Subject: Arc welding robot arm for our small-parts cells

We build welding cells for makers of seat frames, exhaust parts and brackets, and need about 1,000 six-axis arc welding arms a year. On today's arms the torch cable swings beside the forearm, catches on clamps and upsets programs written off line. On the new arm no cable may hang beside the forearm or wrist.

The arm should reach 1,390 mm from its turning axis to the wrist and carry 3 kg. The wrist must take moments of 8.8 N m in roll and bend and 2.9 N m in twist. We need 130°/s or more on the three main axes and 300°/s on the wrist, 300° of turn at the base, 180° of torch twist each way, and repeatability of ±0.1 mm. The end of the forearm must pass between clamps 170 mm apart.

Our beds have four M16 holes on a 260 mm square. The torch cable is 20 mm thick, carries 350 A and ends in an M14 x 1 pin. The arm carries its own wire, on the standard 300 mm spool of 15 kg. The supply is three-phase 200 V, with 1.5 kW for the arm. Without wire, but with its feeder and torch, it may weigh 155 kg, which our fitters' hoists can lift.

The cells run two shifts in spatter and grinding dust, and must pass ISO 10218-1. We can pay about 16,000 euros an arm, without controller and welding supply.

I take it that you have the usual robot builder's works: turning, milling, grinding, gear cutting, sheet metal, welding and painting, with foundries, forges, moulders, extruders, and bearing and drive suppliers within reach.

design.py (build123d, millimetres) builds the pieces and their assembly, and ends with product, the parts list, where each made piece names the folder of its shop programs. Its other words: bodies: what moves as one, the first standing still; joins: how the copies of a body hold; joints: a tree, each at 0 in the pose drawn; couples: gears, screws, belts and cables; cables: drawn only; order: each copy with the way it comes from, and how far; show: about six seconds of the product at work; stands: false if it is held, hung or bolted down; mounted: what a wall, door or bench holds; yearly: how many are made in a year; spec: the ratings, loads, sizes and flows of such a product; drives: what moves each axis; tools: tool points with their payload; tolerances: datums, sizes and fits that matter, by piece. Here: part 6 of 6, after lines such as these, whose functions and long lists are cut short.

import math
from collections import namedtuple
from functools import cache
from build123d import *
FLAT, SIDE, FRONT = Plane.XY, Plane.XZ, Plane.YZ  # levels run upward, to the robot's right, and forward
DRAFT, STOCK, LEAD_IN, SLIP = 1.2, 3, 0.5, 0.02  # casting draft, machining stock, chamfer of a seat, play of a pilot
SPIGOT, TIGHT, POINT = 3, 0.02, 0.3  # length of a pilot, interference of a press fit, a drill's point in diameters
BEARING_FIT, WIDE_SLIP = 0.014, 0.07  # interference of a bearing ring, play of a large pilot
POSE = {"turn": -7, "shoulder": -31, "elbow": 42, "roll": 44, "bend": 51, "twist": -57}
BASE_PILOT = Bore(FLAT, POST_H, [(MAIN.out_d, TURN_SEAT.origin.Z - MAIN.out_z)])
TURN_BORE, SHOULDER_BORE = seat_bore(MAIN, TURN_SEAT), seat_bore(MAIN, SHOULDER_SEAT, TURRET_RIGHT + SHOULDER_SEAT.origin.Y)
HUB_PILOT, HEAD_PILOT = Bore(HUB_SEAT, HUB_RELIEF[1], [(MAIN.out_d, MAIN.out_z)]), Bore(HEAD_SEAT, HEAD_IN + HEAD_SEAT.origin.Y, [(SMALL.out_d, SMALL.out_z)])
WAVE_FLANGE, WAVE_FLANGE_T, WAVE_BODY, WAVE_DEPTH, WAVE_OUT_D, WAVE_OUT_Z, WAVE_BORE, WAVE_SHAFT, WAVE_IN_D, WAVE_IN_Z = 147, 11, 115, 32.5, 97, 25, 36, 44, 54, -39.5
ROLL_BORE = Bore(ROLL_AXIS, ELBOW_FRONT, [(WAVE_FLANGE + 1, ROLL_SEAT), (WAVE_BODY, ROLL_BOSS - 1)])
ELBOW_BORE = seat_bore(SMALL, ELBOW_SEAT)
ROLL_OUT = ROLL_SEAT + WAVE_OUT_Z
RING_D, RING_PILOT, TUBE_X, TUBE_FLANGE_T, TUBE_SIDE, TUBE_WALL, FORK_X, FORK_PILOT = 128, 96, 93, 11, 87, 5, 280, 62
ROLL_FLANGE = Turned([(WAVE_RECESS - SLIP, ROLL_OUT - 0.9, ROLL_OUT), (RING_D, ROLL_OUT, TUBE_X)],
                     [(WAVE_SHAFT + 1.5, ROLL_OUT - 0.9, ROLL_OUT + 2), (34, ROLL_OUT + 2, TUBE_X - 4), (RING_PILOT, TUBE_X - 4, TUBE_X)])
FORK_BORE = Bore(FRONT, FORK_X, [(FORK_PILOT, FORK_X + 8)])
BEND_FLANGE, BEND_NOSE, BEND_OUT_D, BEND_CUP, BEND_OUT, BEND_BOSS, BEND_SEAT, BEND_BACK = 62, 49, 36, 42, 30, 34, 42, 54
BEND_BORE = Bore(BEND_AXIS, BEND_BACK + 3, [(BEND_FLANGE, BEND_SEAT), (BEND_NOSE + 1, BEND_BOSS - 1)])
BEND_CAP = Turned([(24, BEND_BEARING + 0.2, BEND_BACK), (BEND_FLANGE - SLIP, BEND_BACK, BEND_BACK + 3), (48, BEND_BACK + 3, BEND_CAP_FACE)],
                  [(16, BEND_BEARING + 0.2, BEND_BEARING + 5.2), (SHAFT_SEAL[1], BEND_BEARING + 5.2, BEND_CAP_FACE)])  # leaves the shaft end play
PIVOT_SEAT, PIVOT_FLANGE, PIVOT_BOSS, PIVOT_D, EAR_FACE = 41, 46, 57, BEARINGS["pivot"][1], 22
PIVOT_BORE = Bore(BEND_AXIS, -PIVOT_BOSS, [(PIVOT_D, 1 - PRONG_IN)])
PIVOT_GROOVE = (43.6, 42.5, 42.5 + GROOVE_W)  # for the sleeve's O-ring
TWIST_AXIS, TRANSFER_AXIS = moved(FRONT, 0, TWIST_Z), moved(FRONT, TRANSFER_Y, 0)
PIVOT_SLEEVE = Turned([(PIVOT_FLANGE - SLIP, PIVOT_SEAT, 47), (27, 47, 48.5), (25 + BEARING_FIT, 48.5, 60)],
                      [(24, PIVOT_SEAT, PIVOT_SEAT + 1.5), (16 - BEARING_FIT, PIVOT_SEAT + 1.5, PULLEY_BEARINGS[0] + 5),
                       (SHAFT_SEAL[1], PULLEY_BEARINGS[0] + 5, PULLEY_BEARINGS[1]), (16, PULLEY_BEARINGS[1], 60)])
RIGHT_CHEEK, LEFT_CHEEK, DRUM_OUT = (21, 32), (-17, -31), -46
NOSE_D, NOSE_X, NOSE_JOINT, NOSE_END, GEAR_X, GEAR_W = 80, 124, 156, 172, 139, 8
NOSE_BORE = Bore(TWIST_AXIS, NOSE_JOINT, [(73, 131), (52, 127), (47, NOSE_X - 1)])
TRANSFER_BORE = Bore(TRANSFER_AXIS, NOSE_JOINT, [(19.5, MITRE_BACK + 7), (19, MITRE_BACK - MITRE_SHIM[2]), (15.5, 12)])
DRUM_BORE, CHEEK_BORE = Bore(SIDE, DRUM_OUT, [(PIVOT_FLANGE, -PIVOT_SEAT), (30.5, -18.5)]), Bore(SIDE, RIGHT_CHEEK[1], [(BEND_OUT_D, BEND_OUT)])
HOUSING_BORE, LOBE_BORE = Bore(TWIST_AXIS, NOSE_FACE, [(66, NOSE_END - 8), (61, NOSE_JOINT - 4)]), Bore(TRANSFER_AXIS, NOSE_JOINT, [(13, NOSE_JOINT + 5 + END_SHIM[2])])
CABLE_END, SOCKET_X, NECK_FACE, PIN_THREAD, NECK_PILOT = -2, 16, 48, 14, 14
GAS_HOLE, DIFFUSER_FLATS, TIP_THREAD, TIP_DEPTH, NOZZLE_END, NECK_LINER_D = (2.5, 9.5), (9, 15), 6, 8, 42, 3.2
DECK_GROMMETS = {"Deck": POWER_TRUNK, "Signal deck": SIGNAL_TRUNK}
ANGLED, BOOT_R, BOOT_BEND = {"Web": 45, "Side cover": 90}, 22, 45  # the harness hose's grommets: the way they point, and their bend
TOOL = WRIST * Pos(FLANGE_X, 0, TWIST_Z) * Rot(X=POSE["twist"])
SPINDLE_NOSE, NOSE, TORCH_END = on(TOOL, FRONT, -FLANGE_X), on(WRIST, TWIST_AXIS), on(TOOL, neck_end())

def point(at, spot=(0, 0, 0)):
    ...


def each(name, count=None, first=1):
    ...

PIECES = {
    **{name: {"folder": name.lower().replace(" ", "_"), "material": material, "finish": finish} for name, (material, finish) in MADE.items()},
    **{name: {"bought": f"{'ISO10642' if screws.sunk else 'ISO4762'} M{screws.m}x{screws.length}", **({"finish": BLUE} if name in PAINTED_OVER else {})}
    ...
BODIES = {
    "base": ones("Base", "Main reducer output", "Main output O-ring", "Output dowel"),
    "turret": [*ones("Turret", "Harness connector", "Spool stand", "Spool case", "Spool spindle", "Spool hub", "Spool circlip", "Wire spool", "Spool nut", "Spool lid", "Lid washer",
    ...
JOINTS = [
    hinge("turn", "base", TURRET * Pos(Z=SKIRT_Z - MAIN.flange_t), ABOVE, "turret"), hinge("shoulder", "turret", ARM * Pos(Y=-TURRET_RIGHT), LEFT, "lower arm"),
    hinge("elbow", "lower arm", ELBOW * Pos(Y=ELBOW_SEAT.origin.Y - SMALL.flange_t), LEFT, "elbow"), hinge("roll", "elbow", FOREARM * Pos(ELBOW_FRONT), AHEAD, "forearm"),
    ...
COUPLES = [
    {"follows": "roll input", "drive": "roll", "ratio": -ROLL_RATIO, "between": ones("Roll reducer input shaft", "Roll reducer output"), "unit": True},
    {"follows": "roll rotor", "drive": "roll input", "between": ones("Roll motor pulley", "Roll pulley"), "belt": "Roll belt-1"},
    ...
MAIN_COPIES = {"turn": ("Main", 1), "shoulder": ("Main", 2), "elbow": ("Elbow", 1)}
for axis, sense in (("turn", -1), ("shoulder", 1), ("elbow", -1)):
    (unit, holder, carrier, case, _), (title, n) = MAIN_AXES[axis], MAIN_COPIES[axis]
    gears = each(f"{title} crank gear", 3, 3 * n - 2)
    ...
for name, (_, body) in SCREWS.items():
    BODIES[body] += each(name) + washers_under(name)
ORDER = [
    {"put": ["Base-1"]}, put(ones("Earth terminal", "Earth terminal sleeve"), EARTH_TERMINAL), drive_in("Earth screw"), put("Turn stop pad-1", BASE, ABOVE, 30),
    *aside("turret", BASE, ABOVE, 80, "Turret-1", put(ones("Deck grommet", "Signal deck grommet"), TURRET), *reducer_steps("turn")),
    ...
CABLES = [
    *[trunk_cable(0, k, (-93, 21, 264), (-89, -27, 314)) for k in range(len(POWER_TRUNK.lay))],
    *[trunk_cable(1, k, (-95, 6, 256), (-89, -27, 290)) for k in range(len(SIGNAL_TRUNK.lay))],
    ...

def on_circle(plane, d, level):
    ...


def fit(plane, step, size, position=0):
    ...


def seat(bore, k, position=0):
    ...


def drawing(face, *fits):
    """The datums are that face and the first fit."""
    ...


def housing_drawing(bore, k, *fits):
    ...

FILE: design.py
TOLERANCES = {
    "Base": housing_drawing(BASE_PILOT, 0), "Lower arm": housing_drawing(HUB_PILOT, 0, seat(HEAD_PILOT, 0)),
    "Turret": housing_drawing(TURN_BORE, 0, seat(TURN_BORE, 1, 0.05), seat(SHOULDER_BORE, 1, 0.07), seat(SHOULDER_BORE, 2, 0.05)),
    "Elbow housing": housing_drawing(ELBOW_BORE, 0, seat(ELBOW_BORE, 1, 0.03), seat(ROLL_BORE, 1)),
    "Roll flange": drawing(on_circle(FRONT, WAVE_OUT_D - 8, ROLL_OUT), fit(FRONT, ROLL_FLANGE.outside[0], "h7"), fit(FRONT, ROLL_FLANGE.inside[2], "H7", 0.05)),
    "Forearm tube": drawing(on_circle(FRONT, RING_PILOT + 8, TUBE_X), fit(FRONT, (RING_PILOT - WIDE_SLIP, TUBE_X - SPIGOT, TUBE_X), "h7"),
                            fit(FRONT, (FORK_PILOT - WIDE_SLIP, FORK_X, FORK_X + SPIGOT), "h7", 0.1)),
    "Fork": housing_drawing(BEND_BORE, 0, seat(PIVOT_BORE, 0, 0.04), seat(FORK_BORE, 0)),
    "Bend cap": drawing(on_circle(FLAT, BEND_FLANGE - 2, BEND_BACK), fit(FLAT, BEND_CAP.outside[1], "h7"), fit(FLAT, BEND_CAP.inside[0], "H7", 0.02)),
    "Pivot sleeve": drawing(on_circle(FLAT, PIVOT_FLANGE - 8, PIVOT_SEAT), fit(FLAT, (PIVOT_FLANGE - SLIP, PIVOT_GROOVE[2], -DRUM_OUT), "h6"),
                            fit(FLAT, PIVOT_SLEEVE.outside[2], "h5", 0.01), fit(FLAT, PIVOT_SLEEVE.inside[1], "H6", 0.01), fit(FLAT, PIVOT_SLEEVE.inside[3], "H6", 0.01)),
    "Wrist body": housing_drawing(CHEEK_BORE, 0, seat(DRUM_BORE, 0, 0.03), seat(NOSE_BORE, 0, 0.05), seat(TRANSFER_BORE, 1, 0.05)),
    "Nose housing": drawing(on_circle(TWIST_AXIS, NOSE_D - 3, NOSE_JOINT), fit(TWIST_AXIS, (NOSE_BORE.steps[0][0] - SLIP, NOSE_JOINT - SPIGOT, NOSE_JOINT), "h7"),
                            seat(HOUSING_BORE, 0, 0.03), seat(LOBE_BORE, 0, 0.02)),
}

SEAM = [(22, 21, 0, -67, 15, 203), (19, 31, -10, -68, 14, 161), (21, 41, -19, -68, 14, 123), (25, 48, -24, -67, 14, 87), (31, 49, -22, -66, 13, 53), (36, 44, -15, -66, 11, 18), (38, 35, -5, -65, 12, -20)]

product = {
    "name": "Six-axis arc welding robot arm",
    "yearly": 1000,
    "pieces": PIECES,
    "bodies": BODIES,
    "joins": [["Torch neck-1", "Neck holder-1", "solder"],  # brazed by torch with silver alloy
              ["Turn stop pad-1", "Base-1", "glue"], ["P-clip liner-1", "Wire guide-1", "clamp"],
              *[[tie, "Trunk bracket-1", "tie"] for tie in each("Trunk tie", 2)], *[[f"Hose tie-{k}", f"{name} grommet-1", "tie"] for k, name in enumerate(ANGLED, 1)],
              ["Lip seal-1", "Wrist body-1", "press"], ["Shaft seal-1", "Bend cap-1", "press"], ["Shaft seal-2", "Pivot sleeve-1", "press"],
              ["Pivot bearing inner ring-1", "Pivot sleeve-1", "press"], ["Bearing 686 outer ring-1", "Bend flexspline-1", "press"], ["Bearing 688 outer ring-2", "Pivot sleeve-1", "press"],
              *[[f"Output dowel-{k}", f"{title} reducer output-{n}", "press"] for k, (title, n) in enumerate(MAIN_COPIES.values(), 1)],
              ["Fork dowel-1", "Fork-1", "press"], ["Nose dowel-1", "Wrist body-1", "press"], ["Mount dowel-1", "Tool flange-1", "press"],
              *[[f"Wrist motor plug-{2 * n + k - 1}", f"Wrist motor {part}-{n}", "snap"] for n in (1, 2) for k, part in enumerate(("stator", "brake"))],
              *[[f"{name} grommet-1", "Turret-1", "snap"] for name in ("Web", *DECK_GROMMETS)], ["Side cover grommet-1", "Elbow side cover-1", "snap"], ["Lead grommet-1", "Elbow housing-1", "snap"]],
    "joints": JOINTS,
    "couples": COUPLES,
    "drives": [
        {"joint": "turn", "by": ["Main motor stator-1", "Main motor rotor-1"], "rated": 550, "peak": 1300, "speed": 150, "brake": True},
        {"joint": "shoulder", "by": ["Main motor stator-2", "Main motor rotor-2"], "rated": 550, "peak": 1300, "speed": 150, "brake": True},
        {"joint": "elbow", "by": ["Elbow motor stator-1", "Elbow motor rotor-1"], "rated": 230, "peak": 580, "speed": 170, "brake": True},
        {"joint": "roll", "by": ["Roll motor stator-1", "Roll motor rotor-1"], "rated": 25, "peak": 70, "speed": 340, "brake": True},
        {"joint": "bend", "by": ["Wrist motor stator-1", "Wrist motor rotor-1"], "rated": 16, "peak": 34, "speed": 340, "brake": True},
        {"joint": "twist", "by": ["Wrist motor stator-2", "Wrist motor rotor-2"], "rated": 4.5, "peak": 9, "speed": 520, "brake": True, "with": "bend"},
    ],
    "tools": [{"on": "Tool flange-1", "at": point(TOOL), "payload_kg": 3}],
    "cables": CABLES,
    "order": ORDER,
    "tolerances": TOLERANCES,
    "show": [{"move": dict(zip(POSE, SEAM[0])), "seconds": 1.5}, *[{"move": dict(zip(POSE, angles)), "seconds": 0.55, "steady": True} for angles in SEAM[1:]],
             {"move": dict.fromkeys(POSE, 0), "seconds": 1.3}],
    "stands": False,
    "mounted": ["Base-1", *each("Anchor screw", 4)],
    "spec": {"grams": 130000 + 9000,  # the arm, and an estimate for feeder, torch and spool holder
             "volts": 200, "watts": 1500,
             "loads": [{"joint": joint, "newton_metres": moment} for joint, moment in (("roll", 8.8), ("bend", 8.8), ("twist", 2.9))],  # the wrist's allowed moments
             # The shielding gas is argon with a fifth of carbon dioxide
             "flows": [{"of": "argon", "bar": 0.2, "in": point(TOOL, (CABLE_END + 2, 0, 3)), "out": point(TORCH_END, (4.5, 0, NOZZLE_END - 2)), "bore": 1.5}]},
}
